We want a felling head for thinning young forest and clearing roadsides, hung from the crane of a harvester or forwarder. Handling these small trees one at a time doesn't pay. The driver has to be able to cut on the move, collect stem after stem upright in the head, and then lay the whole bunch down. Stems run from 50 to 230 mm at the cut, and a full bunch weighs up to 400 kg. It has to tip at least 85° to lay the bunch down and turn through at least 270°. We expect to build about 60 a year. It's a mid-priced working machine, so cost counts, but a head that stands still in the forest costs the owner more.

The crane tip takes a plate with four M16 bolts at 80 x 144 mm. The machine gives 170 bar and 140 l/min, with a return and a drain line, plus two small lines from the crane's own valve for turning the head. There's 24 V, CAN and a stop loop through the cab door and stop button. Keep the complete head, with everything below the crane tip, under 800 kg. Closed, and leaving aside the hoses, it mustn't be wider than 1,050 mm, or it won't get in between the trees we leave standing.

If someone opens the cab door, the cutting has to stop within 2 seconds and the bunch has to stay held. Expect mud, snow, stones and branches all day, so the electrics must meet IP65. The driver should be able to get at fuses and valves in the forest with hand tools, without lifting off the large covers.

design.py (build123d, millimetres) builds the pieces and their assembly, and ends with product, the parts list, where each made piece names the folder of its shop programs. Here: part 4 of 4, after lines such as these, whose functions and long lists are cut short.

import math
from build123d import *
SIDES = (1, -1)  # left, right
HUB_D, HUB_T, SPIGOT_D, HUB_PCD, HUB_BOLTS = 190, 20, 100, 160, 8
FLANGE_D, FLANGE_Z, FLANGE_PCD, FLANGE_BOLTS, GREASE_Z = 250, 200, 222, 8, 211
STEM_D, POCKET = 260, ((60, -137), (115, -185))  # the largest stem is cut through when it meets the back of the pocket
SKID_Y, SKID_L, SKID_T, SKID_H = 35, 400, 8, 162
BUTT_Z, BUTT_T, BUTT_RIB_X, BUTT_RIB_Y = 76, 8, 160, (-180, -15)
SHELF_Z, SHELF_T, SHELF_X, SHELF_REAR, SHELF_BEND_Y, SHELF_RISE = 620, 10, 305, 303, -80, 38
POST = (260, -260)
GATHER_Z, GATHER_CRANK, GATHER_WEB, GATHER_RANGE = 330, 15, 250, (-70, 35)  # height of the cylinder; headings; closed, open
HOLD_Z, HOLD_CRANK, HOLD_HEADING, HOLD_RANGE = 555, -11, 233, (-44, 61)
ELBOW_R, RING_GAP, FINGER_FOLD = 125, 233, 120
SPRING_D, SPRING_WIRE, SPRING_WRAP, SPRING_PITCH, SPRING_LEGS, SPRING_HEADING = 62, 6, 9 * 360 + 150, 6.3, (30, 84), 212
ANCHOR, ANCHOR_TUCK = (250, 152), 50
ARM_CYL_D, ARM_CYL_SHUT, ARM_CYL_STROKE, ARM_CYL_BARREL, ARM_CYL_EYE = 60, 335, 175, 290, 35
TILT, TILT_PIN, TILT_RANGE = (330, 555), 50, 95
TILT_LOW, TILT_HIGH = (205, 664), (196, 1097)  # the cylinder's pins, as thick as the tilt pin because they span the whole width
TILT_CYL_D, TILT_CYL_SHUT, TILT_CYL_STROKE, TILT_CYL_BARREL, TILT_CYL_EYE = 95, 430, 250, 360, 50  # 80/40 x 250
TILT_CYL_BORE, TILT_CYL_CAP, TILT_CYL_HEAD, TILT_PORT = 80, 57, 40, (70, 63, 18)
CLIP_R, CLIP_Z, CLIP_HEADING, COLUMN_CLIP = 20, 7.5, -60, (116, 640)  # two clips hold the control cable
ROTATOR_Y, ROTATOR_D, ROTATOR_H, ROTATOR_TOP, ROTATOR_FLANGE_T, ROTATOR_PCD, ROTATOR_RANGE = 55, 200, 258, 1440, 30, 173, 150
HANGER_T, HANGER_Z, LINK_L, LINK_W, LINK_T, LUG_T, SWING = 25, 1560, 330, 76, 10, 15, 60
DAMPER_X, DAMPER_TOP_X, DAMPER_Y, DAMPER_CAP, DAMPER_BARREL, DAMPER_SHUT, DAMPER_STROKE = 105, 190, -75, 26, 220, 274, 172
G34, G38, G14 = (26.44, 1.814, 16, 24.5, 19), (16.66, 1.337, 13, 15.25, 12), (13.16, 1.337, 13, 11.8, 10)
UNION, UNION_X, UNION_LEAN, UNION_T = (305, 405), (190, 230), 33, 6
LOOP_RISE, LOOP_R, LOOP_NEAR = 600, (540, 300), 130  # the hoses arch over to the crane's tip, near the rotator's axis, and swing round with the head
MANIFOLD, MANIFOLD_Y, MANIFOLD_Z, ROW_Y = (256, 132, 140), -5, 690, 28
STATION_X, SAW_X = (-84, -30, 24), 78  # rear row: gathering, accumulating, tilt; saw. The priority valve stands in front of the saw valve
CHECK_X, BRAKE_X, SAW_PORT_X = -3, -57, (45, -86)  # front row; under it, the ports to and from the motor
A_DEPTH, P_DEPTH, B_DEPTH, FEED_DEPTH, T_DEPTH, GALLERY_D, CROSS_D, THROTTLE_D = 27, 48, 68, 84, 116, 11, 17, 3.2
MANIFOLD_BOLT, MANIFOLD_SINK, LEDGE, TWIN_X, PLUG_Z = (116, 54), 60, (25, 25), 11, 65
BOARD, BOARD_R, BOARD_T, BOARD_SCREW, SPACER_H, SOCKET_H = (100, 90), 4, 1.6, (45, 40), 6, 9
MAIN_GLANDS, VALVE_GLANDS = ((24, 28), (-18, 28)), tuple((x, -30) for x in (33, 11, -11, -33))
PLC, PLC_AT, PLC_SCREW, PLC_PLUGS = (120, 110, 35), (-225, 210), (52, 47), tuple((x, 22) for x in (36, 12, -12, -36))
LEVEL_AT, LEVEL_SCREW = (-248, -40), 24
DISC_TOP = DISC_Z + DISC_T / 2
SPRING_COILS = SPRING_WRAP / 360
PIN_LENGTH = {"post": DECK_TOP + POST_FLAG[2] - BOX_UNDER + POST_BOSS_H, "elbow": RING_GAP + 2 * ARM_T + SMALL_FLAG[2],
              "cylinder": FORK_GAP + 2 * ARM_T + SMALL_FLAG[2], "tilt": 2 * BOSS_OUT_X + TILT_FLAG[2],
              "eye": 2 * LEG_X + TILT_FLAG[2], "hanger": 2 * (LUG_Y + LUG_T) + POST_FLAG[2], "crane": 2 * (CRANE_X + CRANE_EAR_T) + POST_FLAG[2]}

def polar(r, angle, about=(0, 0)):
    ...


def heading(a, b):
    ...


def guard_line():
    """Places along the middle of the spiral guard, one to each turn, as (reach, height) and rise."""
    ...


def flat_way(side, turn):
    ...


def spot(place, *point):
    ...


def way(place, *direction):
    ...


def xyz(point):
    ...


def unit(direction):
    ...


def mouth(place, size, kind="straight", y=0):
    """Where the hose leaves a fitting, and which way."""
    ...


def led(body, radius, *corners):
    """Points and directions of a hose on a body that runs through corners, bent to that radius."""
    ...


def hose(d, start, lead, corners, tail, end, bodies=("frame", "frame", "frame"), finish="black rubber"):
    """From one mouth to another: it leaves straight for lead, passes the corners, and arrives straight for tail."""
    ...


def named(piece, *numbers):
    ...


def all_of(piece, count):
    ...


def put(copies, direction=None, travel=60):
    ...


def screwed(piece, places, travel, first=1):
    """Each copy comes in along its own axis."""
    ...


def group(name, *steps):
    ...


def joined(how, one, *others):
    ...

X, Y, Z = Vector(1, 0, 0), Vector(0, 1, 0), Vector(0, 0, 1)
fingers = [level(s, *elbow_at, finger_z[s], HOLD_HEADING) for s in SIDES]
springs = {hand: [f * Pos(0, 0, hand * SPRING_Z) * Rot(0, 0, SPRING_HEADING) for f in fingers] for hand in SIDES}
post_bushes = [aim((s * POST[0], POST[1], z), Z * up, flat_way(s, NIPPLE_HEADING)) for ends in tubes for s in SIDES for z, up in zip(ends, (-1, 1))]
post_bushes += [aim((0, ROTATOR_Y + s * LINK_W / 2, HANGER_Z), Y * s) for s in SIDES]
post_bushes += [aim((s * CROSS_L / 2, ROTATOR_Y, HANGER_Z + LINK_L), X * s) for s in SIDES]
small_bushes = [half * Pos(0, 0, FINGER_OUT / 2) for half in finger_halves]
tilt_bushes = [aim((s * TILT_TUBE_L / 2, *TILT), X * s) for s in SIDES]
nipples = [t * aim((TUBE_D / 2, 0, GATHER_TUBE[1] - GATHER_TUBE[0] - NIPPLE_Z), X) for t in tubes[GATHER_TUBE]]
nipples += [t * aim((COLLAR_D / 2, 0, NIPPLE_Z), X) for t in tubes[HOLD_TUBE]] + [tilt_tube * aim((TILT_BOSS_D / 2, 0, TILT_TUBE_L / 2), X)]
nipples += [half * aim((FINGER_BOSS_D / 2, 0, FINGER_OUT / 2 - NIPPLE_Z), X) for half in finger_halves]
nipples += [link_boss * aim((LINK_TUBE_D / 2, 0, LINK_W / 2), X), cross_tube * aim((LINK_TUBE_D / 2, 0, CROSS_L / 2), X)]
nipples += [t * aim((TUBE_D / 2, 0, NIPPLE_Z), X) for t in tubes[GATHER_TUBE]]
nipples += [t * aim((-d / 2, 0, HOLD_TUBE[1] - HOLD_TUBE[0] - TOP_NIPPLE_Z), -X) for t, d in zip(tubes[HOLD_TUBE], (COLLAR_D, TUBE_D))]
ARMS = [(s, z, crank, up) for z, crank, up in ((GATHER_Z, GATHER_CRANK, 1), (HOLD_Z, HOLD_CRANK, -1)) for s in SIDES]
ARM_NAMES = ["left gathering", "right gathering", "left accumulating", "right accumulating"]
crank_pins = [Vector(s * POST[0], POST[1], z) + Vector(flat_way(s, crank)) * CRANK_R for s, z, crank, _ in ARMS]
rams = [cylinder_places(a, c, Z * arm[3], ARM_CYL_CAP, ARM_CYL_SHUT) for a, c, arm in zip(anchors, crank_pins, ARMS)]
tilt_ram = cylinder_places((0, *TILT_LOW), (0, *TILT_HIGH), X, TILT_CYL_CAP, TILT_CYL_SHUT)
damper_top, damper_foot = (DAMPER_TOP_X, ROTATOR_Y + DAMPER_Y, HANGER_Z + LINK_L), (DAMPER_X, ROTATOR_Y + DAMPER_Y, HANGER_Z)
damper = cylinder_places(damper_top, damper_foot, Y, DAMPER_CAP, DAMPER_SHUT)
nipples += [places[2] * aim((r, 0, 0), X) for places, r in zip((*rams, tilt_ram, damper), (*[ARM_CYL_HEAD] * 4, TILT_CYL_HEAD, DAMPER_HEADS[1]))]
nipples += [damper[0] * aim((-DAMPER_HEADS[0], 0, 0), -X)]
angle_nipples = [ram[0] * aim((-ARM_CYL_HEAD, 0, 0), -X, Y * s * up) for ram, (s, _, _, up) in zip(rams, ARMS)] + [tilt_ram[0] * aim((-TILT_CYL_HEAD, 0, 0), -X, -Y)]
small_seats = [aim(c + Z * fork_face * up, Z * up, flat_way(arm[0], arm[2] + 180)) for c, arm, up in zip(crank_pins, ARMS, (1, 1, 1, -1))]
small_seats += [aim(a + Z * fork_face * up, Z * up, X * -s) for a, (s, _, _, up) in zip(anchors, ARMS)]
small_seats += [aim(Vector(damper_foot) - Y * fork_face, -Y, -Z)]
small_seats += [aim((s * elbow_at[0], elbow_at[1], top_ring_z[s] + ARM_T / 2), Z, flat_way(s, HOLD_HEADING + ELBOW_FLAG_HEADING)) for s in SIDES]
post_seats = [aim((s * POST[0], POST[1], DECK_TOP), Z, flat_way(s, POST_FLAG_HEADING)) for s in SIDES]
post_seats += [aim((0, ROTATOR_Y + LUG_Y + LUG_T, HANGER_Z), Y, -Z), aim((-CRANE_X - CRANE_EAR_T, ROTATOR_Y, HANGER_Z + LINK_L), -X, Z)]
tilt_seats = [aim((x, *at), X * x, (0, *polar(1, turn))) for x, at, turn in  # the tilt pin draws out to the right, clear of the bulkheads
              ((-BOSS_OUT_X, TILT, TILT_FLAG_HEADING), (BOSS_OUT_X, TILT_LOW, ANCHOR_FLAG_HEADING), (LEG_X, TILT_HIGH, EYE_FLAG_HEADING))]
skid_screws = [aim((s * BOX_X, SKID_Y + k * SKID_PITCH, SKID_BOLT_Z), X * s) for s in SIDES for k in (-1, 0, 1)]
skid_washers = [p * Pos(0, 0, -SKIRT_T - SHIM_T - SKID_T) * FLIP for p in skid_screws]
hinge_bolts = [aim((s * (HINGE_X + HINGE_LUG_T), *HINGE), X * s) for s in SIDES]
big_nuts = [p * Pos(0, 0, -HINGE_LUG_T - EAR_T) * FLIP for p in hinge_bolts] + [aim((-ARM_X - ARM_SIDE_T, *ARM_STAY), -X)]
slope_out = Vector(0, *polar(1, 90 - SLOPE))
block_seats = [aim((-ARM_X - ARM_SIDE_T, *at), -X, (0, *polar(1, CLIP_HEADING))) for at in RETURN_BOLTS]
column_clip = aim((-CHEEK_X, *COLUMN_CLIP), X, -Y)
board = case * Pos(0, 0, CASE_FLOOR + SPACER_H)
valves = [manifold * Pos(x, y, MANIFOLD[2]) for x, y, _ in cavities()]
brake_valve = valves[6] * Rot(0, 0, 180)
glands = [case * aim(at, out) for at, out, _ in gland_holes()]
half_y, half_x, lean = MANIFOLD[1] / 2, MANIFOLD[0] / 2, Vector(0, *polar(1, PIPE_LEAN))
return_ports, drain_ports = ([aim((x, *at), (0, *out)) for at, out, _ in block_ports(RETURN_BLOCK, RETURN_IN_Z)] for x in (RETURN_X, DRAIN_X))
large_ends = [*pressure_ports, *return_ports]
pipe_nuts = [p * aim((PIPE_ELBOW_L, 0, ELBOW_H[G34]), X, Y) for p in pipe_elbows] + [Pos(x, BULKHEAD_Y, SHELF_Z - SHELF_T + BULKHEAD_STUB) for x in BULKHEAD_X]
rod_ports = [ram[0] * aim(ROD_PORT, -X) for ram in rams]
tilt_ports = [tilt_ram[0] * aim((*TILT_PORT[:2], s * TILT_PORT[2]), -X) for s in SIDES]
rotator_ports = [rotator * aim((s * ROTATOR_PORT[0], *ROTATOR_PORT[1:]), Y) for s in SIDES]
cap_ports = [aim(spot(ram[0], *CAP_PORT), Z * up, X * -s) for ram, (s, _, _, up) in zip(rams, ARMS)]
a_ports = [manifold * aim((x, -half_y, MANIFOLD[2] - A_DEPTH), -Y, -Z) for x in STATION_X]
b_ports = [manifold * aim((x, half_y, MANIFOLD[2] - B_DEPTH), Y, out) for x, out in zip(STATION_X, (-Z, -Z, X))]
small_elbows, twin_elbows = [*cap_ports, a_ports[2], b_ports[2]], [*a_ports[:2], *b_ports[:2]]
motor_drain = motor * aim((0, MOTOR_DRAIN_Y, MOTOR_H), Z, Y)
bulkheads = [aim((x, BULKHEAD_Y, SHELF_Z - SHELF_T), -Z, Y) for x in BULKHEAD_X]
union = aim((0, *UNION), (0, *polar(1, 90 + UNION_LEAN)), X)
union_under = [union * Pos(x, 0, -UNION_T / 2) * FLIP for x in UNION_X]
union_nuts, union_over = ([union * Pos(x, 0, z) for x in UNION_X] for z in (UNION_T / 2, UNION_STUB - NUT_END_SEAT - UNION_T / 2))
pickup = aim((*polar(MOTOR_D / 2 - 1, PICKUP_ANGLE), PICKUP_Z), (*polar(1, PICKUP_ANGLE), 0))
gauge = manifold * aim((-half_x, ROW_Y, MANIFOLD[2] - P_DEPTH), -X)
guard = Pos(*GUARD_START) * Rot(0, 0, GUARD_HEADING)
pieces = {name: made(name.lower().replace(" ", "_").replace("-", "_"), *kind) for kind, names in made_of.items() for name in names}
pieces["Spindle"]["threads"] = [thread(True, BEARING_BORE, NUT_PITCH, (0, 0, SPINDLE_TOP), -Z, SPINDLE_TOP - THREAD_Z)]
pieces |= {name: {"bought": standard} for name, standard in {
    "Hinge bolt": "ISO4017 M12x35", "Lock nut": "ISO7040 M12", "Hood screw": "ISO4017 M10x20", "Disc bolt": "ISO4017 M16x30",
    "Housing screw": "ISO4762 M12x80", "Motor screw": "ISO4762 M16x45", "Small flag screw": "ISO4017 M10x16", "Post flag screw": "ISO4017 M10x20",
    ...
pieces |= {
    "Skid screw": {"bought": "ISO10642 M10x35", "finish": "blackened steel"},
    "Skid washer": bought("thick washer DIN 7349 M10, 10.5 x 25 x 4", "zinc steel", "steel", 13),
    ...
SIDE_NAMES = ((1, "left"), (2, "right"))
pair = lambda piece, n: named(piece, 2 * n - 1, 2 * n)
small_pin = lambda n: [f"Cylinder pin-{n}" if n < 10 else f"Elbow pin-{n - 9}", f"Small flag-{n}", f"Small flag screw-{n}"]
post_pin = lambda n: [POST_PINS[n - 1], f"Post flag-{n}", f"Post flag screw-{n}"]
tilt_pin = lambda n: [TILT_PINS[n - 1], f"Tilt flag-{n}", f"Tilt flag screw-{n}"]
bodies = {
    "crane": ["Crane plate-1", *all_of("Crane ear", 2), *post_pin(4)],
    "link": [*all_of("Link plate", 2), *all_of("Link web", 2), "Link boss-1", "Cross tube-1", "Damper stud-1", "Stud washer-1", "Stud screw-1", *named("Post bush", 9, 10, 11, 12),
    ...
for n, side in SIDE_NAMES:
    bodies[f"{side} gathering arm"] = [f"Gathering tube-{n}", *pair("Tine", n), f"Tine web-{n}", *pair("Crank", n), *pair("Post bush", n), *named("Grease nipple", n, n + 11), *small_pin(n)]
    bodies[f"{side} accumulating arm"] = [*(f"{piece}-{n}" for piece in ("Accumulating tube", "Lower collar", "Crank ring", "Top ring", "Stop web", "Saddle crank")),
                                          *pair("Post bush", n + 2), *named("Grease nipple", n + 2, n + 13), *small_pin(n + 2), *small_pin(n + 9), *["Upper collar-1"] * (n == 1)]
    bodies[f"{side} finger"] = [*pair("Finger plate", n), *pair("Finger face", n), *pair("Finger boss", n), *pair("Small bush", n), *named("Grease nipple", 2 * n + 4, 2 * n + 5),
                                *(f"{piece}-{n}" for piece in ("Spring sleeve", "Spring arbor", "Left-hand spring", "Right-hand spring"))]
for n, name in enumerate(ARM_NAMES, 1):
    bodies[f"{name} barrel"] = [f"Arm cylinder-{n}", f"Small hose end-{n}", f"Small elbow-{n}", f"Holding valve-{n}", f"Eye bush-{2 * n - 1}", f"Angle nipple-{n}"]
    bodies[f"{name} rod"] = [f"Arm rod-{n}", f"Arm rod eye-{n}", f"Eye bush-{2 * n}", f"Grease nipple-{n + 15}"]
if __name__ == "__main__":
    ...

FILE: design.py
    FRAME_COUNTS = {
        "Box top": 1, "Left skirt": 1, "Right skirt": 1, "Skid pan": 1, "Skid shim": 2, "Skid screw": 6, "Skid washer": 6, "Skid nut": 6, "Butt plate": 1, "Butt rib": 2, "Seat ring": 1, "Post boss": 2,
        "Front gusset": 2, "Rear gusset": 2, "Column front": 1, "Cheek": 2, "Tilt boss": 2, "Anchor boss": 2, "Tilt flag pad": 2, "Column back": 1,
        "Ledge": 2, "Deck": 1, "Mid bracket": 2, "Anchor lug": 8, "Left shelf": 1, "Right shelf": 1, "Shelf lip": 2, "Union bracket": 1, "Hinge lug": 2, "Buffer": 2,
        "Hood roof": 1, "Left hood side": 1, "Right hood side": 1, "Hood ear": 2, "Hood tab": 2, "Hinge bolt": 2, "Lock nut": 2, "Hood screw": 2, "Bearing housing": 1,
        "Service hatch": 1, "Roof hatch": 1, "Hatch nut": 8, "Hatch screw": 8, "Bearing cup": 2, "Shaft seal": 1, "Motor flange": 1, "Housing screw": FLANGE_BOLTS, "Motor case": 1, "Motor screw": 4, "Speed sensor": 1,
        "Manifold": 1, "Manifold screw": 4, "Directional valve": 3, "Saw valve": 1, "Priority valve": 1, "Make-up valve": 1, "Brake valve": 1, "Pressure sensor": 1, "Gallery plug": 6,
        "Pipe elbow": 6, "Pipe nut": 8, "Feed pipe": 1, "Brake pipe": 1, "Pressure pipe": 1, "Tank pipe": 1, "Drain lock nut": 1, "Plug lock nut": 1,
        "Drain elbow": 1, "Twin elbow": 4, "Bulkhead elbow": 2, "Bulkhead nut": 2, "Drain union": 1, "Drain nut end": 1, "Control plug": 1,
        "Control socket": 1, "Junction box": 1, "Board spacer": 4, "Junction board": 1, "Board screw": 4, "Lid gasket": 1, "Junction lid": 1,
        "Lid screw": 4, "Main gland": 2, "Valve gland": 4, "Controller": 1, "Inclinometer": 1, "Shelf screw": 10}
    bodies["frame"] = [*(c for piece, count in FRAME_COUNTS.items() for c in all_of(piece, count)), *named("Small elbow", 5, 6), "Cable clip-2", "Clip screw-1",
                       *(c for n in (5, 6, 7, 8) for c in small_pin(n)), *(c for n in (1, 2) for c in post_pin(n) + tilt_pin(n)), "Spindle nipple-1"]

    def hinge(name, on, moves, at, axis, limits=None, **more):
        return {"name": name, "type": "hinge", "on": on, "moves": moves, "at": xyz(at), "axis": unit(axis), **({"range": list(limits)} if limits else {}), **more}

    def ram_joints(name, on, places, shut, stroke, swing):
        """A cylinder swings on its pin, and its rod slides out."""
        out = (places[2].position - places[0].position).length - shut
        return [hinge(f"{name} cylinder pin", on, f"{name} barrel", places[0].position, way(places[0], 0, 0, 1), swing),
                {"name": f"{name} stroke", "type": "slide", "on": f"{name} barrel", "moves": f"{name} rod", "at": xyz(places[1].position),
                 "axis": unit(way(places[0], 1, 0, 0)), "range": [round(-out, 2), round(stroke - out, 2)]}]

    joints = [hinge("crane swing", "crane", "link", (0, ROTATOR_Y, HANGER_Z + LINK_L), X, (-SWING, SWING), holds_by="load"),
              hinge("hanger swing", "link", "hanger", (0, ROTATOR_Y, HANGER_Z), Y, (-SWING, SWING), holds_by="load"),
              hinge("rotator", "hanger", "bracket", (0, ROTATOR_Y, ROTATOR_TOP), Z, (-ROTATOR_RANGE, ROTATOR_RANGE)),
              hinge("tilt", "bracket", "frame", (0, *TILT), X, (0, TILT_RANGE)),
              hinge("saw", "frame", "disc", (0, 0, DISC_TOP), Z),
              *ram_joints("damper", "link", damper, DAMPER_SHUT, DAMPER_STROKE, None),
              *ram_joints("tilt", "frame", tilt_ram, TILT_CYL_SHUT, TILT_CYL_STROKE, None)]
    loops = [{"between": ["damper rod", "hanger"], "at": xyz(damper_foot), "axis": unit(Y)}, {"between": ["tilt rod", "bracket"], "at": xyz((0, *TILT_HIGH)), "axis": unit(X)}]
    for name, (s, z, _, up), ram, pin_at in zip(ARM_NAMES, ARMS, rams, crank_pins):  # a positive angle opens an arm
        joints += [hinge(name, "frame", f"{name} arm", (s * POST[0], POST[1], z), Z * s, GATHER_RANGE if up > 0 else HOLD_RANGE),
                   *ram_joints(name, "frame", ram, ARM_CYL_SHUT, ARM_CYL_STROKE, None)]
        loops.append({"between": [f"{name} rod", f"{name} arm"], "at": xyz(pin_at), "axis": unit(Z)})
    joints += [hinge(f"{side} elbow", f"{side} accumulating arm", f"{side} finger", f.position, Z * -s, (0, FINGER_FOLD), after={f"{side} accumulating": HOLD_RANGE[1]})
               for (_, side), f, s in zip(SIDE_NAMES, fingers, SIDES)]

    # Drives at 170 bar and 140 l/min; the peaks are at 210 bar, where the holding valves and the brake valve relieve.
    # Saw: 110 cm3 gives 280 N m at 1200 rpm, and the chain runs at 50 m/s. It takes its oil through the priority valve, which keeps 165 bar for arms and tilt;
    #   while they move, the disc runs on by its own 21 kJ. Without current the brake valve shuts the motor's outlet: 370 N m stop the disc in 0.9 s.
    # Arms: 33 kN pushes on a lever of 50 to 112 mm, 1650 N m when shut and 3700 at most. Tines and fingers each clamp from a 45 mm stem to the largest.
    #   The gathering valve stays on while the fingers draw back past a new stem.
    # Tilt: 64 kN pulls on a lever of 105 to 166 mm; the stroke ends when the buffers have given 6 mm.
    drives = [{"joint": "saw", "by": ["Motor case-1", "Motor shaft-1"], "rated": 280, "peak": 340, "speed": 7200, "brake": True},
              {"joint": "rotator", "by": ["Rotator shaft-1", "Rotator case-1"], "rated": 1600, "peak": 2000, "speed": 120},
              {"joint": "tilt", "by": ["Tilt cylinder-1", "Tilt rod-1"], "rated": 6700, "peak": 8300, "speed": 60, "brake": True},
              *({"joint": name, "by": [f"Arm cylinder-{n}", f"Arm rod-{n}"], "rated": 1650, "peak": 2050, "speed": 110, "brake": True} for n, name in enumerate(ARM_NAMES, 1))]

    # ---------------------------------------------------------------- joins: MAG fillet welds, bushes and bearings pressed in, and cutting rings on the pipes
    EYES = [*(f"{piece}-{n}" for n in range(1, 5) for piece in ("Arm cylinder", "Arm rod eye")), "Damper barrel-1", "Damper eye-1", "Tilt cylinder-1", "Tilt rod eye-1"]
    PIPES = {"Feed pipe-1": (1, 2), "Brake pipe-1": (3, 4), "Pressure pipe-1": (5, 7), "Tank pipe-1": (6, 8)}
    joins = [
        *joined("weld", "Box top-1", "Left skirt-1", "Right skirt-1", "Seat ring-1", *all_of("Post boss", 2), *all_of("Butt rib", 2), "Column front-1", *all_of("Cheek", 2),
                *all_of("Front gusset", 2), *all_of("Rear gusset", 2)),
        *joined("weld", "Left skirt-1", "Right skirt-1"), *joined("weld", "Right hood side-1", *all_of("Hatch nut", 4)), *joined("weld", "Butt plate-1", *all_of("Butt rib", 2)),
        *joined("weld", "Column front-1", *all_of("Cheek", 2), *all_of("Front gusset", 2), *all_of("Mid bracket", 2), "Deck-1", "Left shelf-1", "Right shelf-1",
                *all_of("Anchor lug", 8)),
        *joined("weld", "Cheek-1", "Tilt flag pad-2", "Union bracket-1"), *joined("weld", "Cheek-2", "Tilt flag pad-1"), *joined("weld", "Deck-1", *all_of("Hinge lug", 2)),
        *joined("weld", "Hood roof-1", "Left hood side-1", "Right hood side-1", *all_of("Hood ear", 2), *named("Hatch nut", 5, 6, 7, 8)),
        *joined("weld", "Arm foot-1", "Left hose arm-1", "Right hose arm-1"), *joined("weld", "Hose arm roof-1", "Left hose arm-1", "Right hose arm-1"),
        *joined("weld", "Rotator seat-1", "Bracket nose-1"), *joined("weld", "Accumulating tube-1", "Upper collar-1"),
        *joined("weld", "Hanger plate-1", "Rear hanger lug-1", "Front hanger lug-1", "Damper lug-1", "Hanger gusset-1", *all_of("Swing stop", 2)),
        *joined("weld", "Rear hanger lug-1", "Swing stop-1"), *joined("weld", "Front hanger lug-1", "Hanger gusset-1", "Swing stop-2"),
        *joined("weld", "Crane plate-1", *all_of("Crane ear", 2)),
        *([*small_pin(n)[:2], "weld"] for n in range(1, 12)), *([*post_pin(n)[:2], "weld"] for n in range(1, 5)), *([*tilt_pin(n)[:2], "weld"] for n in range(1, 4)),
        *joined("press", "Link boss-1", *named("Post bush", 9, 10)), *joined("press", "Cross tube-1", *named("Post bush", 11, 12)),
        *joined("press", "Tilt tube-1", *all_of("Tilt bush", 2)), *joined("press", "Spindle-1", *all_of("Bearing cone", 2)),
        *joined("press", "Bearing housing-1", "Shaft seal-1", *all_of("Bearing cup", 2)),
        *([bush_name, eye, "press"] for eye, bush_name in zip(EYES, [*all_of("Eye bush", 10), *all_of("Tilt eye bush", 2)])),
        *(j for name, nuts in PIPES.items() for j in joined("crimp", name, *named("Pipe nut", *nuts)))]
    for n, side in SIDE_NAMES:
        shelf_name = f"{side.capitalize()} shelf-1"
        joins += [
            *joined("weld", f"Cheek-{n}", f"Rear gusset-{n}", f"Tilt boss-{n}", f"Anchor boss-{n}", "Column back-1", f"Ledge-{n}", "Deck-1", shelf_name,
                    *pair("Anchor lug", n), *pair("Anchor lug", n + 2)),
            *joined("weld", shelf_name, f"Shelf lip-{n}"), *joined("weld", f"{side.capitalize()} hood side-1", f"Hood tab-{n}"),
            *joined("weld", f"Gathering tube-{n}", *pair("Tine", n), f"Tine web-{n}", *pair("Crank", n)), *joined("weld", f"Tine web-{n}", *pair("Tine", n)),
            *joined("weld", f"Accumulating tube-{n}", f"Lower collar-{n}", f"Crank ring-{n}", f"Top ring-{n}", f"Stop web-{n}", f"Saddle crank-{n}"),
            *joined("weld", f"Stop web-{n}", f"Crank ring-{n}", f"Top ring-{n}"), *joined("weld", f"Spring sleeve-{n}", *pair("Finger plate", n)),
            *(j for k in (2 * n - 1, 2 * n) for j in (*joined("weld", f"Finger plate-{k}", f"Finger face-{k}", f"Finger boss-{k}"), [f"Small bush-{k}", f"Finger boss-{k}", "press"])),
            *joined("press", f"Gathering tube-{n}", *pair("Post bush", n)), *joined("press", f"Accumulating tube-{n}", *pair("Post bush", n + 2)),
            *joined("weld", f"Bracket side-{n}", "Bracket nose-1", "Rotator seat-1", "Bracket back-1", "Tilt tube-1", f"Eye boss-{n}", f"Stop pad-{n}"),
            *joined("weld", f"Link plate-{n}", "Link boss-1", "Cross tube-1", "Damper stud-1", *all_of("Link web", 2)), *joined("weld", f"Link web-{n}", "Link boss-1", "Cross tube-1")]

    # ---------------------------------------------------------------- hoses and cables
    # Oil, 170 bar and 140 l/min from the crane: pressure (DN19) through the pressure block, a bulkhead and a pipe to the manifold's P; return (DN19) from its T the same way.
    #   Saw: P, saw valve, priority valve, feed pipe, motor, brake pipe, brake valve, T. While the disc runs on or is braked, the make-up valve refills the feed pipe from T.
    #   The motor's case drains by its own hose (DN10). Each directional valve feeds its cylinders by DN6 hoses, and at rest leaves both open to T for the holding valves.
    #   The crane's own valve works the rotator.
    # 24 V, 7.5 A fuse: the control cable (24 V, 0 V, stop loop, CAN) runs from the cab through the keyed plug to J1 of the junction board.
    #   The controller and the three sensors take 0.2 A from J2. The controller's output stage takes its 24 V through relay K1, whose coil hangs on the stop loop
    #   (stop button and door switch in series, in the cab): opening it cuts all valves, which brakes the saw and locks arms and tilt. Its eight outputs come back on J2
    #   and leave by J3 (gathering), J4 (accumulating), J5 (tilt) and J6 (saw and brake), 0.8 A a coil, each with a freewheel diode and a service lamp that is read
    #   with the lid off. Speed sensor, pressure sensor and inclinometer plug into the controller, which shuts the saw valve over 1300 rpm.
    def from_crane(across, above):
        """A line's way from the crane's tip, over the arch and down through the spiral guard."""
        line = [guard * Pos(r, 0, h) * Rot(0, -a, 0) for (r, h), a in guard_line()][::-1]
        (x, y, z), (wide, tight) = spot(line[0], LOOP_RISE, 0, 0), LOOP_R
        plane, far = Pos(0, ROTATOR_Y) * Rot(0, 0, heading((0, ROTATOR_Y), (x, y))), math.dist((0, ROTATOR_Y), (x, y))
        bends = [(polar(radius, a - 90, centre), a) for radius, centre, angles in ((tight, (LOOP_NEAR + tight, z + wide - tight), (270, 180)), (wide, (far - wide, z), (180, 135, 90))) for a in angles]
        places = [*(plane * Pos(r, 0, h) * Rot(0, -a, 0) for (r, h), a in bends), *line[::2], line[-1] * Pos(-40, 0, 0)]
        return [["bracket" if k else "crane", xyz(spot(p, 0, across, above)), unit(way(p, -1, 0, 0))] for k, p in enumerate(places)]

    def arriving(body, end):
        return [[body, xyz(end[0] + end[1] * 12), unit(-end[1])], [body, xyz(end[0]), unit(-end[1])]]

    def line(d, through):
        return {"d": d, "finish": "black rubber", "through": through}

    def hanging(d, start, points, end):
        """A loop in a black spiral guard, from the hose arm down to the frame."""
        run = [start[0], *map(Vector, points), end[0]]
        ways = [start[1], *((b - a).normalized() + (c - b).normalized() for a, b, c in zip(run, run[1:], run[2:])), -end[1]]
        return line(d, [["bracket" if k < 2 else "frame", xyz(p), unit(w)] for k, (p, w) in enumerate(zip(run, ways))])

    along = lambda end, length: end[0] + end[1] * length
    p_in, p_out, t_in, t_out = (mouth(p, G34) for p in large_ends)
    drain_in, drain_out = (mouth(p, G38) for p in drain_ports)
    p_low, t_low = (mouth(p, G34, "slant") for p in bulkheads)
    drain_low, control_low = (mouth(p, G38) for p in union_under)
    drain_high, control_high = (mouth(p, G38, "nut") for p in union_over)
    clip = (spot(block_seats[0], CLIP_R, 0, CLIP_Z), Vector(0, *polar(1, CLIP_HEADING + 90)))
    riser = spot(column_clip, CLIP_R, 0, CLIP_Z)
    entries = [(spot(place, 0, 0, -10), way(place, 0, 0, 1)) for place in glands]
    valve_plugs = [(spot(place, 0, 45, PLUG_Z), way(place, 0, 1, 0)) for place in (*valves[:4], brake_valve)]
    lead_z = valve_plugs[0][0].Z
    plc_plugs = [(Vector(PLC_AT[0] + x, PLC_AT[1] + y, SHELF_Z + PLC[2] + 32), Z) for x, y in PLC_PLUGS]
    cables = [
        line(32, from_crane(-17, 24) + arriving("bracket", p_in)), line(32, from_crane(17, 24) + arriving("bracket", t_in)),
        line(17, from_crane(14, -8) + arriving("bracket", drain_in)),
        hanging(32, p_out, [(110, 715, 930), (140, 715, 755), (190, 620, 585), (225, 525, 480), (243, 425, 448)], p_low),
        hanging(32, t_out, [(50, 675, 910), (100, 685, 710), (155, 600, 545), (183, 520, 475), (193, 420, 455)], t_low),
        hanging(24, drain_out, [(-15, 605, 940), (50, 560, 810), (160, 500, 710), (255, 465, 595), (295, 475, 470), (262, 485, 350), (205, 420, 310)], drain_low),
        line(9, from_crane(34, -10) + [["bracket", [-60, 720, 1120], unit((-0.6, -1, 0.4))], ["bracket", xyz(along(clip, 40)), unit(-clip[1])], ["bracket", xyz(along(clip, -45)), unit(-clip[1])]]),
        hanging(22, (along(clip, -45), -clip[1]), [(-66, 415, 1000), (-25, 445, 885), (80, 500, 800), (200, 505, 715), (290, 485, 590), (328, 490, 450), (305, 488, 345), (250, 425, 297)], control_low),
        hose(17, drain_high, 40, [(175, 160, 480), (0, 170, 458)], 5, mouth(motor_drain, G38, "elbow")),
        hose(9, control_high, 40, [(UNION_X[1], 165, 498), (riser.X, 165, 498), riser - Z * 60, (riser.X, riser.Y, 880), (entries[0][0].X, 193, 880), (entries[0][0].X, 193, 760)], 65, entries[0]),
        hose(13, mouth(tilt_ports[0], G14), 70, [], 140, mouth(a_ports[2], G14, "elbow"), ("tilt barrel", "frame", "frame")),
        hose(13, mouth(tilt_ports[1], G14), 28, [(-TILT_PORT[2], 140, 560), (115, 143, 560)], 46, mouth(b_ports[2], G14, "elbow"), ("tilt barrel", "frame", "frame")),
        hose(9, entries[1], 65, [(entries[1][0].X, 193, 750)], 63, plc_plugs[0]),
        hose(5, (spot(pickup, 0, 0, 45), way(pickup, 0, 0, 1)), 25, [(-122, 72, 360), (-122, 74, 850), (-216, 74, 850)], 163, plc_plugs[1]),
        hose(5, (spot(gauge, 0, 0, 70), -X), 55, [], 95, plc_plugs[2]),
        hose(5, (Vector(*LEVEL_AT, SHELF_Z + 52), Z), 40, [(-283, LEVEL_AT[1], 712), (-283, 170, 712)], 25, plc_plugs[3]),
        hose(6, (spot(valves[3], 10, 35, PLUG_Z), X), 25, [(SAW_X + 35, -100, lead_z)], 22, valve_plugs[4])]
    for s, place in zip(SIDES, rotator_ports):
        end = mouth(place, G14)
        cables.append(line(13, from_crane(-12 - 9 * s, -24 + 9 * s)[:-1] + led("bracket", 45, (210 + 10 * s, 880, 845 + 12 * s), (-20, 790, 845 + 18 * s), (-65 + 10 * s, 690, 900 + 20 * s),
                                                                             (-62 + 10 * s, 600, 1000 + 10 * s), (22 * s - 8, 490, 1040), (30 * s, 330, 1075), along(end, 46), end[0])[1:]))
    for k, (name, (s, z, _, up)) in enumerate(zip(ARM_NAMES, ARMS)):
        station, low, inner = k // 2, z + 60 * up, 95 + 9 * up
        ends, opens, shuts = (f"{name} barrel", "frame", "frame"), mouth(a_ports[station], G14, "elbow", s * TWIN_X), mouth(b_ports[station], G14, "elbow", -s * TWIN_X)
        round_pipes = [(s * 165, 143, low)] * (s > 0) + [(shuts[0].X, 143, low), (shuts[0].X, 143, 640)]
        cables += [hose(13, mouth(rod_ports[k], G14), 68, [(s * inner, 38 - 8 * up, low)] + [(s * inner, -106, 545 - 20 * up)] * (s > 0), 208 + 20 * up, opens, ends),
                   hose(13, mouth(cap_ports[k], G14, "elbow"), 22, round_pipes if up > 0 else [(s * inner, 85, low)], 20 if up > 0 else 130, shuts, ends)]
    for k, (plug, entry) in enumerate(zip(valve_plugs, entries[2:])):
        cables.append(hose(6, plug, 22 + 7 * k, [(entry[0].X, along(plug, 22 + 7 * k).Y, lead_z), (entry[0].X, along(entry, 52).Y, lead_z)], 52, entry))
    for entry, at in zip(entries, (*MAIN_GLANDS, *VALVE_GLANDS)):  # in the box each cable is stripped, and its cores turn down into their plug
        socket = spot(board, *at, BOARD_T + SOCKET_H)
        cables.append({"d": 4, "finish": "grey plastic", "through": led("frame", 13, entry[0], (socket.X, socket.Y, entry[0].Z), socket)})

    # ---------------------------------------------------------------- order of assembly
    def pinned(copies, seat, length):
        """A pin gets its flag, goes in, and is screwed down."""
        out = way(seat, 0, 0, 1)
        return [group(copies[0], put(copies[0]), put(copies[1], out, 20)), put(f"@{copies[0]}", out, length + 10), put(copies[2], out, 30)]

    def one_by_one(copies, direction, travel=60):
        return [put(copy, direction, travel) for copy in copies]

    def bushes(piece, places, *numbers):
        return [put(f"{piece}-{n}", way(places[n - 1], 0, 0, 1), 60) for n in numbers]

    def greased(*numbers):
        return [put(f"Grease nipple-{n}", way(nipples[n - 1], 0, 0, 1), 15) for n in numbers]

    def by_side(piece, direction=X, travel=60):
        return [put(f"{piece}-{n}", Vector(s * direction.X, direction.Y, direction.Z), travel) for n, s in zip((1, 2), SIDES)]

    order = [
        group("frame", put("Box top-1"), put(["Seat ring-1", *all_of("Post boss", 2), *all_of("Butt rib", 2)], -Z), *one_by_one(["Left skirt-1", "Right skirt-1", "Butt plate-1"], -Z),
              put("Column front-1", Z), put(all_of("Cheek", 2), Z, 700), *by_side("Ledge", -X, 40), put("Column back-1", Y, 60), *by_side("Anchor boss", X, 140), *by_side("Tilt boss"),
              put("Tilt flag pad-1", -X), put(["Tilt flag pad-2", "Union bracket-1"], X), *by_side("Front gusset"), *by_side("Rear gusset"), *by_side("Mid bracket", X - Y),
              *({"put": [f"Anchor lug-{2 * k + j}"], "path": [[0, ANCHOR_TUCK + 5, 0], [150 * ARMS[k][0], 0, 0]]} for k in range(4) for j in (1, 2)),
              put("Left shelf-1", X, 200), put("Right shelf-1", -X, 200), *by_side("Shelf lip"), put("Deck-1", Z), put(all_of("Hinge lug", 2), Z)),
        put("@frame"),
        group("spindle unit", put("Bearing housing-1"), put(["Bearing cone-1", "Bearing cup-1"], -Z, 60), put("Shaft seal-1", -Z, 30),
              put(["Bearing cone-2", "Bearing cup-2"], Z, 50), put("Spindle-1", -Z, 150), put("Spindle nut-1", Z, 30)),
        {"put": ["@spindle unit"], "path": [[0, 0, 150], [0, 650, 0]]},
        {"put": ["Motor flange-1"], "path": [[0, 0, 40], [0, 650, 0]]}, put(all_of("Housing screw", FLANGE_BOLTS), Z, 90), put("Spindle nipple-1", Y, 15),
        group("motor", put(["Motor case-1", "Motor shaft-1"]), put(named("Pipe elbow", 1, 3), Z, 30)),
        {"put": ["@motor"], "path": [[0, 0, 105], [0, 650, 0]]}, put(all_of("Motor screw", 4), Z, 50), put("Speed sensor-1", way(pickup, 0, 0, 1), 30),
        put("Saw disc-1", -Z, 80), put(all_of("Disc washer", HUB_BOLTS), -Z, 10), put(all_of("Disc bolt", HUB_BOLTS), -Z, 40), {"put": ["Saw chain-1"], "in_place": "wound"},
        put("Skid pan-1", -Z, 170), put(all_of("Skid shim", 2), -Z, 170), *screwed("Skid screw", skid_screws, 40),
        *({"put": [f"{piece}-{n}"], "path": [xyz(way(p, 0, 0, 25)), [0, SKID_Y + SKID_L / 2 + 30 - p.position.Y, 0], [0, 0, -200]]}
          for n, p in enumerate(skid_washers, 1) for piece in ("Skid washer", "Skid nut")),
        put(all_of("Buffer", 2), Y, 20), *({"put": [copy], "path": [[25, 0, 0], [0, 0, -60], [0, 500, 0]]} for copy in ("Cable clip-2", "Clip screw-1")),
        group("valve block", put("Manifold-1"), put([*all_of("Directional valve", 3), "Saw valve-1", "Priority valve-1", "Make-up valve-1", "Brake valve-1"], Z, 90),
              put("Gallery plug-2", Y, 20), put(named("Gallery plug", 5, 6), -Y, 20), *screwed("Twin elbow", twin_elbows, 20), *screwed("Small elbow", small_elbows[4:], 20, 5),
              put(named("Pipe elbow", 2, 4), -Z, 20)),
        put("@valve block", Z, 260), put(all_of("Manifold screw", 4), Z, 170), put("Gallery plug-3", X, 30), put(named("Pipe elbow", 5, 6), X, 70),
        put(named("Gallery plug", 1, 4), -X, 30),
        *(group(name, put(name), *(put(f"Pipe nut-{n}", way(pipe_nuts[n - 1], 0, 0, -1), 30) for n in nuts)) for name, nuts in PIPES.items()),
        *({"put": [f"@{name}"], "path": [[0, 25, 0], [-x, 0, 0], [0, 500, 0]]} for name, x in zip(("Brake pipe-1", "Feed pipe-1"), SAW_PORT_X[::-1])),
        {"put": ["Drain elbow-1"], "path": [[0, 0, 20], [0, 500, 0]]},
        group("tilt cylinder", put(["Tilt cylinder-1", "Tilt rod-1", "Tilt rod eye-1"]), put(all_of("Tilt eye bush", 2), X), *screwed("Angle nipple", angle_nipples[4:], 15, 5),
              *greased(20), *screwed("Small hose end", tilt_ports, 20, 5)),
        put("@tilt cylinder", Z, 300), *pinned(tilt_pin(2), tilt_seats[1], PIN_LENGTH["tilt"]),
        put(all_of("Bulkhead nut", 2), Z, 30), *one_by_one(("@Tank pipe-1", "@Pressure pipe-1"), lean, 25), put(all_of("Bulkhead elbow", 2), -Z, 45),
        group("junction box", put("Junction box-1"), put(all_of("Board spacer", 4), Z, 65), put("Junction board-1", Z, 65), put(all_of("Board screw", 4), Z, 65),
              put(all_of("Main gland", 2), Y, 15), put(all_of("Valve gland", 4), -Y, 15), put("Lid gasket-1", Z, 10), put("Junction lid-1", Z, 10), put(all_of("Lid screw", 4), Z, 20)),
        put(["Controller-1", "Inclinometer-1"], Z, 30), put("@junction box", -X, 170), put(all_of("Shelf screw", 10), Z, 25), put("Pressure sensor-1", -X, 30)]
    for (n, side), s, finger in zip(SIDE_NAMES, SIDES, fingers):
        order += [
            group(f"{side} gathering arm", put(f"Gathering tube-{n}"), put(f"Tine-{2 * n - 1}", -Z, 90), put(f"Tine web-{n}", Z, 260), *one_by_one(pair("Crank", n), Z, 190),
                  put(f"Tine-{2 * n}", Z, 110), *bushes("Post bush", post_bushes, 2 * n - 1, 2 * n), *greased(n, n + 11)),
            group(f"{side} finger", put(f"Spring sleeve-{n}"),
                  *(put(f"{piece}-{2 * n - 1 + k}", way(finger, 0, 0, 1 - 2 * k)) for piece in ("Finger plate", "Finger boss", "Finger face") for k in (0, 1)),
                  *bushes("Small bush", small_bushes, 2 * n - 1, 2 * n), *greased(2 * n + 4, 2 * n + 5),
                  group(f"{side} springs", put(f"Spring arbor-{n}"), put(f"Left-hand spring-{n}", way(finger, 0, 0, 1), 80), put(f"Right-hand spring-{n}", way(finger, 0, 0, -1), 80)),
                  put(f"@{side} springs", way(finger, *polar(1, SPRING_HEADING), 0), 130)),
            group(f"{side} accumulating arm", put(f"Accumulating tube-{n}"), put(f"Crank ring-{n}", -Z, 100), put(f"Saddle crank-{n}", Z * s, 270), put(f"Lower collar-{n}", -Z, 40),
                  put(f"Stop web-{n}", Z, 320), put(f"Top ring-{n}", Z, 80), *[put("Upper collar-1", Z)] * (n == 1), *bushes("Post bush", post_bushes, 2 * n + 3, 2 * n + 4),
                  *greased(n + 2, n + 13), put(f"@{side} finger", flat_way(s, HOLD_HEADING + 32), 200),
                  *pinned(small_pin(n + 9), small_seats[n + 8], PIN_LENGTH["elbow"])),
            put(f"@{side} gathering arm", (s, -1, 0), 300), put(f"@{side} accumulating arm", (s, -1, 0), 300), *pinned(post_pin(n), post_seats[n - 1], PIN_LENGTH["post"])]
    for n, (name, (s, _, _, up)) in enumerate(zip(ARM_NAMES, ARMS), 1):
        order += [group(f"{name} cylinder", put([f"Arm cylinder-{n}", f"Arm rod-{n}", f"Arm rod eye-{n}"]), put([*pair("Eye bush", n), f"Small elbow-{n}", f"Holding valve-{n}"], Z * up, 40),
                        *screwed("Angle nipple", angle_nipples[n - 1:n], 15, n), *greased(n + 15), *screwed("Small hose end", rod_ports[n - 1:n], 14, n)),
                  put(f"@{name} cylinder", X * s, 200), *pinned(small_pin(n), small_seats[n - 1], PIN_LENGTH["cylinder"]), *pinned(small_pin(n + 4), small_seats[n + 3], PIN_LENGTH["cylinder"])]
    order += [
        group("hood", put("Hood roof-1"), put("Left hood side-1", X), put("Right hood side-1", -X), put(all_of("Hood ear", 2), Z - Y), put(all_of("Hood tab", 2), -Z),
              put(all_of("Hatch nut", 4), X, 20), put(named("Hatch nut", 5, 6, 7, 8), -Z, 20)),
        put("@hood", Z, 560), *screwed("Hinge bolt", hinge_bolts, 40), *screwed("Lock nut", big_nuts[:2], 25), put(all_of("Hood screw", 2), -Z, 25),
        put("Service hatch-1", -X, 20), put(all_of("Hatch screw", 4), -X, 20),
        put("Roof hatch-1", Z, 20), put(named("Hatch screw", 5, 6, 7, 8), Z, 20),
        group("hose arm", put("Arm foot-1"), put(["Left hose arm-1", "Right hose arm-1"], slope_out), put("Hose arm roof-1", Z), put("Stay tube-1", -Z, 90), put("Stay bolt-1", X, 150),
              put("Lock nut-3", -X, 25), put("Return block-1", Y, 140), put(["Cable clip-1", "Block washer-1"], -X, 20), put(all_of("Return block screw", 2), -X, 130),
              put("Pressure block-1", X), put(all_of("Pressure block screw", 3), X, 85), *screwed("Large hose end", large_ends[:4], 20), *screwed("Drain hose end", drain_ports, 20)),
        group("tilt bracket", put("Bracket side-1"), put(["Tilt tube-1", "Eye boss-1", "Stop pad-1", "Bracket back-1"], -X, 240),
              group("right leg", put("Bracket side-2"), put(["Eye boss-2", "Stop pad-2"], X)), put("@right leg", -X, 100), put("Bracket nose-1", -Y), put("Rotator seat-1", Z),
              *bushes("Tilt bush", tilt_bushes, 1, 2), *greased(5), put(["Rotator case-1", "Rotator shaft-1"], Z), put(all_of("Rotator screw", 6), -Z, 50),
              put(named("Small hose end", 7, 8), Y, 20), put("@hose arm", slope_out), put(all_of("Foot bolt", 4), slope_out, 30)),
        put("@tilt bracket", Z, 700), *pinned(tilt_pin(1), tilt_seats[0], PIN_LENGTH["tilt"]), *pinned(tilt_pin(3), tilt_seats[2], PIN_LENGTH["eye"]),
        put(["Drain union-1", "Control plug-1"], way(union, 0, 0, -1), 40), put(["Drain lock nut-1", "Plug lock nut-1"], way(union, 0, 0, 1), 30),
        put(["Drain nut end-1", "Control socket-1"], way(union, 0, 0, 1), 20),
        group("hanger", put("Hanger plate-1"), put(["Rear hanger lug-1", "Front hanger lug-1", "Damper lug-1"], Z), put(["Hanger gusset-1", *all_of("Swing stop", 2)], Z)),
        put("@hanger", Z), put(all_of("Hanger screw", 6), Z, 70),
        group("link", put("Link plate-1"), put(["Link boss-1", "Cross tube-1", "Damper stud-1"], -Y), *by_side("Link web"), put("Link plate-2", -Y, 90),
              *bushes("Post bush", post_bushes, 9, 10, 11, 12), *greased(10, 11)),
        put("@link", Z, 120), *pinned(post_pin(3), post_seats[2], PIN_LENGTH["hanger"]),
        group("damper", put(["Damper barrel-1", "Damper rod-1", "Damper eye-1"]), put(named("Eye bush", 9, 10), Y, 40), *greased(21, 22)),
        {"put": ["@damper"], "turn": {"at": xyz(damper_top), "axis": unit(Y), "angle": -25}, "from": unit(-Y), "travel": 60},
        put("Stud washer-1", -Y, 10), put("Stud screw-1", -Y, 25), *pinned(small_pin(9), small_seats[8], PIN_LENGTH["cylinder"]),
        group("crane fork", put("Crane plate-1"), put(all_of("Crane ear", 2), -Z)), put("@crane fork", Z, 140), *pinned(post_pin(4), post_seats[3], PIN_LENGTH["crane"]),
        put("Hose guard-1", Y, 100)]

    def arms(kind, angle):
        return {f"{side} {kind}": angle for _, side in SIDE_NAMES}

    def leg_tip(place, hand, leg):
        """The end of a spring's long (0) or short (1) leg."""
        return xyz(spot(place * Rot(0, 0, -leg * SPRING_WRAP), (1 - 2 * leg) * SPRING_LEGS[1 - leg], -SPRING_D / 2, hand * leg * SPRING_COILS * SPRING_PITCH))

    product = {
        "name": "Accumulating felling head",
        "yearly": 60,
        "part_of": "forest machine's crane",
        "stands": False,
        "mounted": ["Crane plate-1"],
        "pieces": pieces,
        "bodies": bodies,
        "joins": joins,
        "joints": joints,
        "loops": loops,
        "stops": [*({"joint": f"{side} elbow", "at": at, "between": [f"Finger plate-{2 * n - 1}", f"{piece}-{n}"]}
                    for n, side in SIDE_NAMES for at, piece in ((0, "Stop web"), (FINGER_FOLD, "Accumulating tube"))),
                  *({"joint": "hanger swing", "at": s * SWING, "between": ["Link plate-1", "Swing stop-1"]} for s in SIDES),
                  *({"joint": "rotator", "at": s * ROTATOR_RANGE, "between": ["Rotator shaft-1", "Rotator case-1"]} for s in SIDES),
                  {"joint": "tilt", "at": 0, "between": ["Stop pad-1", "Buffer-1"]}],
        "springs": [{"copy": f"{piece}-{n}", "from": [f"{side} accumulating arm", leg_tip(springs[hand][n - 1], hand, 0)], "to": [f"{side} finger", leg_tip(springs[hand][n - 1], hand, 1)]}
                    for piece, hand in (("Left-hand spring", 1), ("Right-hand spring", -1)) for n, side in SIDE_NAMES],
        "drives": drives,
        "tools": [{"on": "Butt plate-1", "at": xyz((0, POCKET[0][1] - STEM_D / 2, BUTT_Z + BUTT_T)), "payload_kg": 400}],
        "cables": cables,
        "order": order,
        "show": [{"move": {**arms("gathering", 35), "saw": 360, "rotator": 20}, "seconds": 1},
                 {"move": {**arms("gathering", -60), "saw": 1080, "rotator": 0}, "seconds": 1},
                 {"move": {**arms("accumulating", 20), **arms("elbow", 70), "saw": 1440}, "seconds": 0.6},
                 {"move": {**arms("accumulating", 60), **arms("elbow", 0), "saw": 1800}, "seconds": 0.6},
                 {"move": {**arms("accumulating", -30), "saw": 2160}, "seconds": 0.7},
                 {"move": {"rotator": -45, "tilt": 90, "crane swing": -12, "hanger swing": 6}, "seconds": 1.5},
                 {"move": {**arms("gathering", 35), **arms("accumulating", 60)}, "seconds": 0.7},
                 {"move": {**arms("gathering", 0), **arms("accumulating", 0), "rotator": 0, "tilt": 0, "crane swing": 0, "hanger swing": 0}, "seconds": 1.5}],
        "spec": {"grams": 715000,
                 "volts": 24, "watts": 80, "ip": 65,
                 "loads": [{"in": "Manifold-1", "bar": 170}, {"in": "Pressure block-1", "bar": 170}],
                 "flows": [{"of": "oil", "bar": bar, "bore": 12, "in": xyz(along(inlet, -3)), "out": xyz(along(outlet, -3))}
                           for bar, inlet, outlet in ((170, p_in, p_out), (10, t_out, t_in), (10, (Vector(0, MANIFOLD_Y + ROW_Y, MANIFOLD_Z + MANIFOLD[2] - T_DEPTH), X), t_low))]},
    }
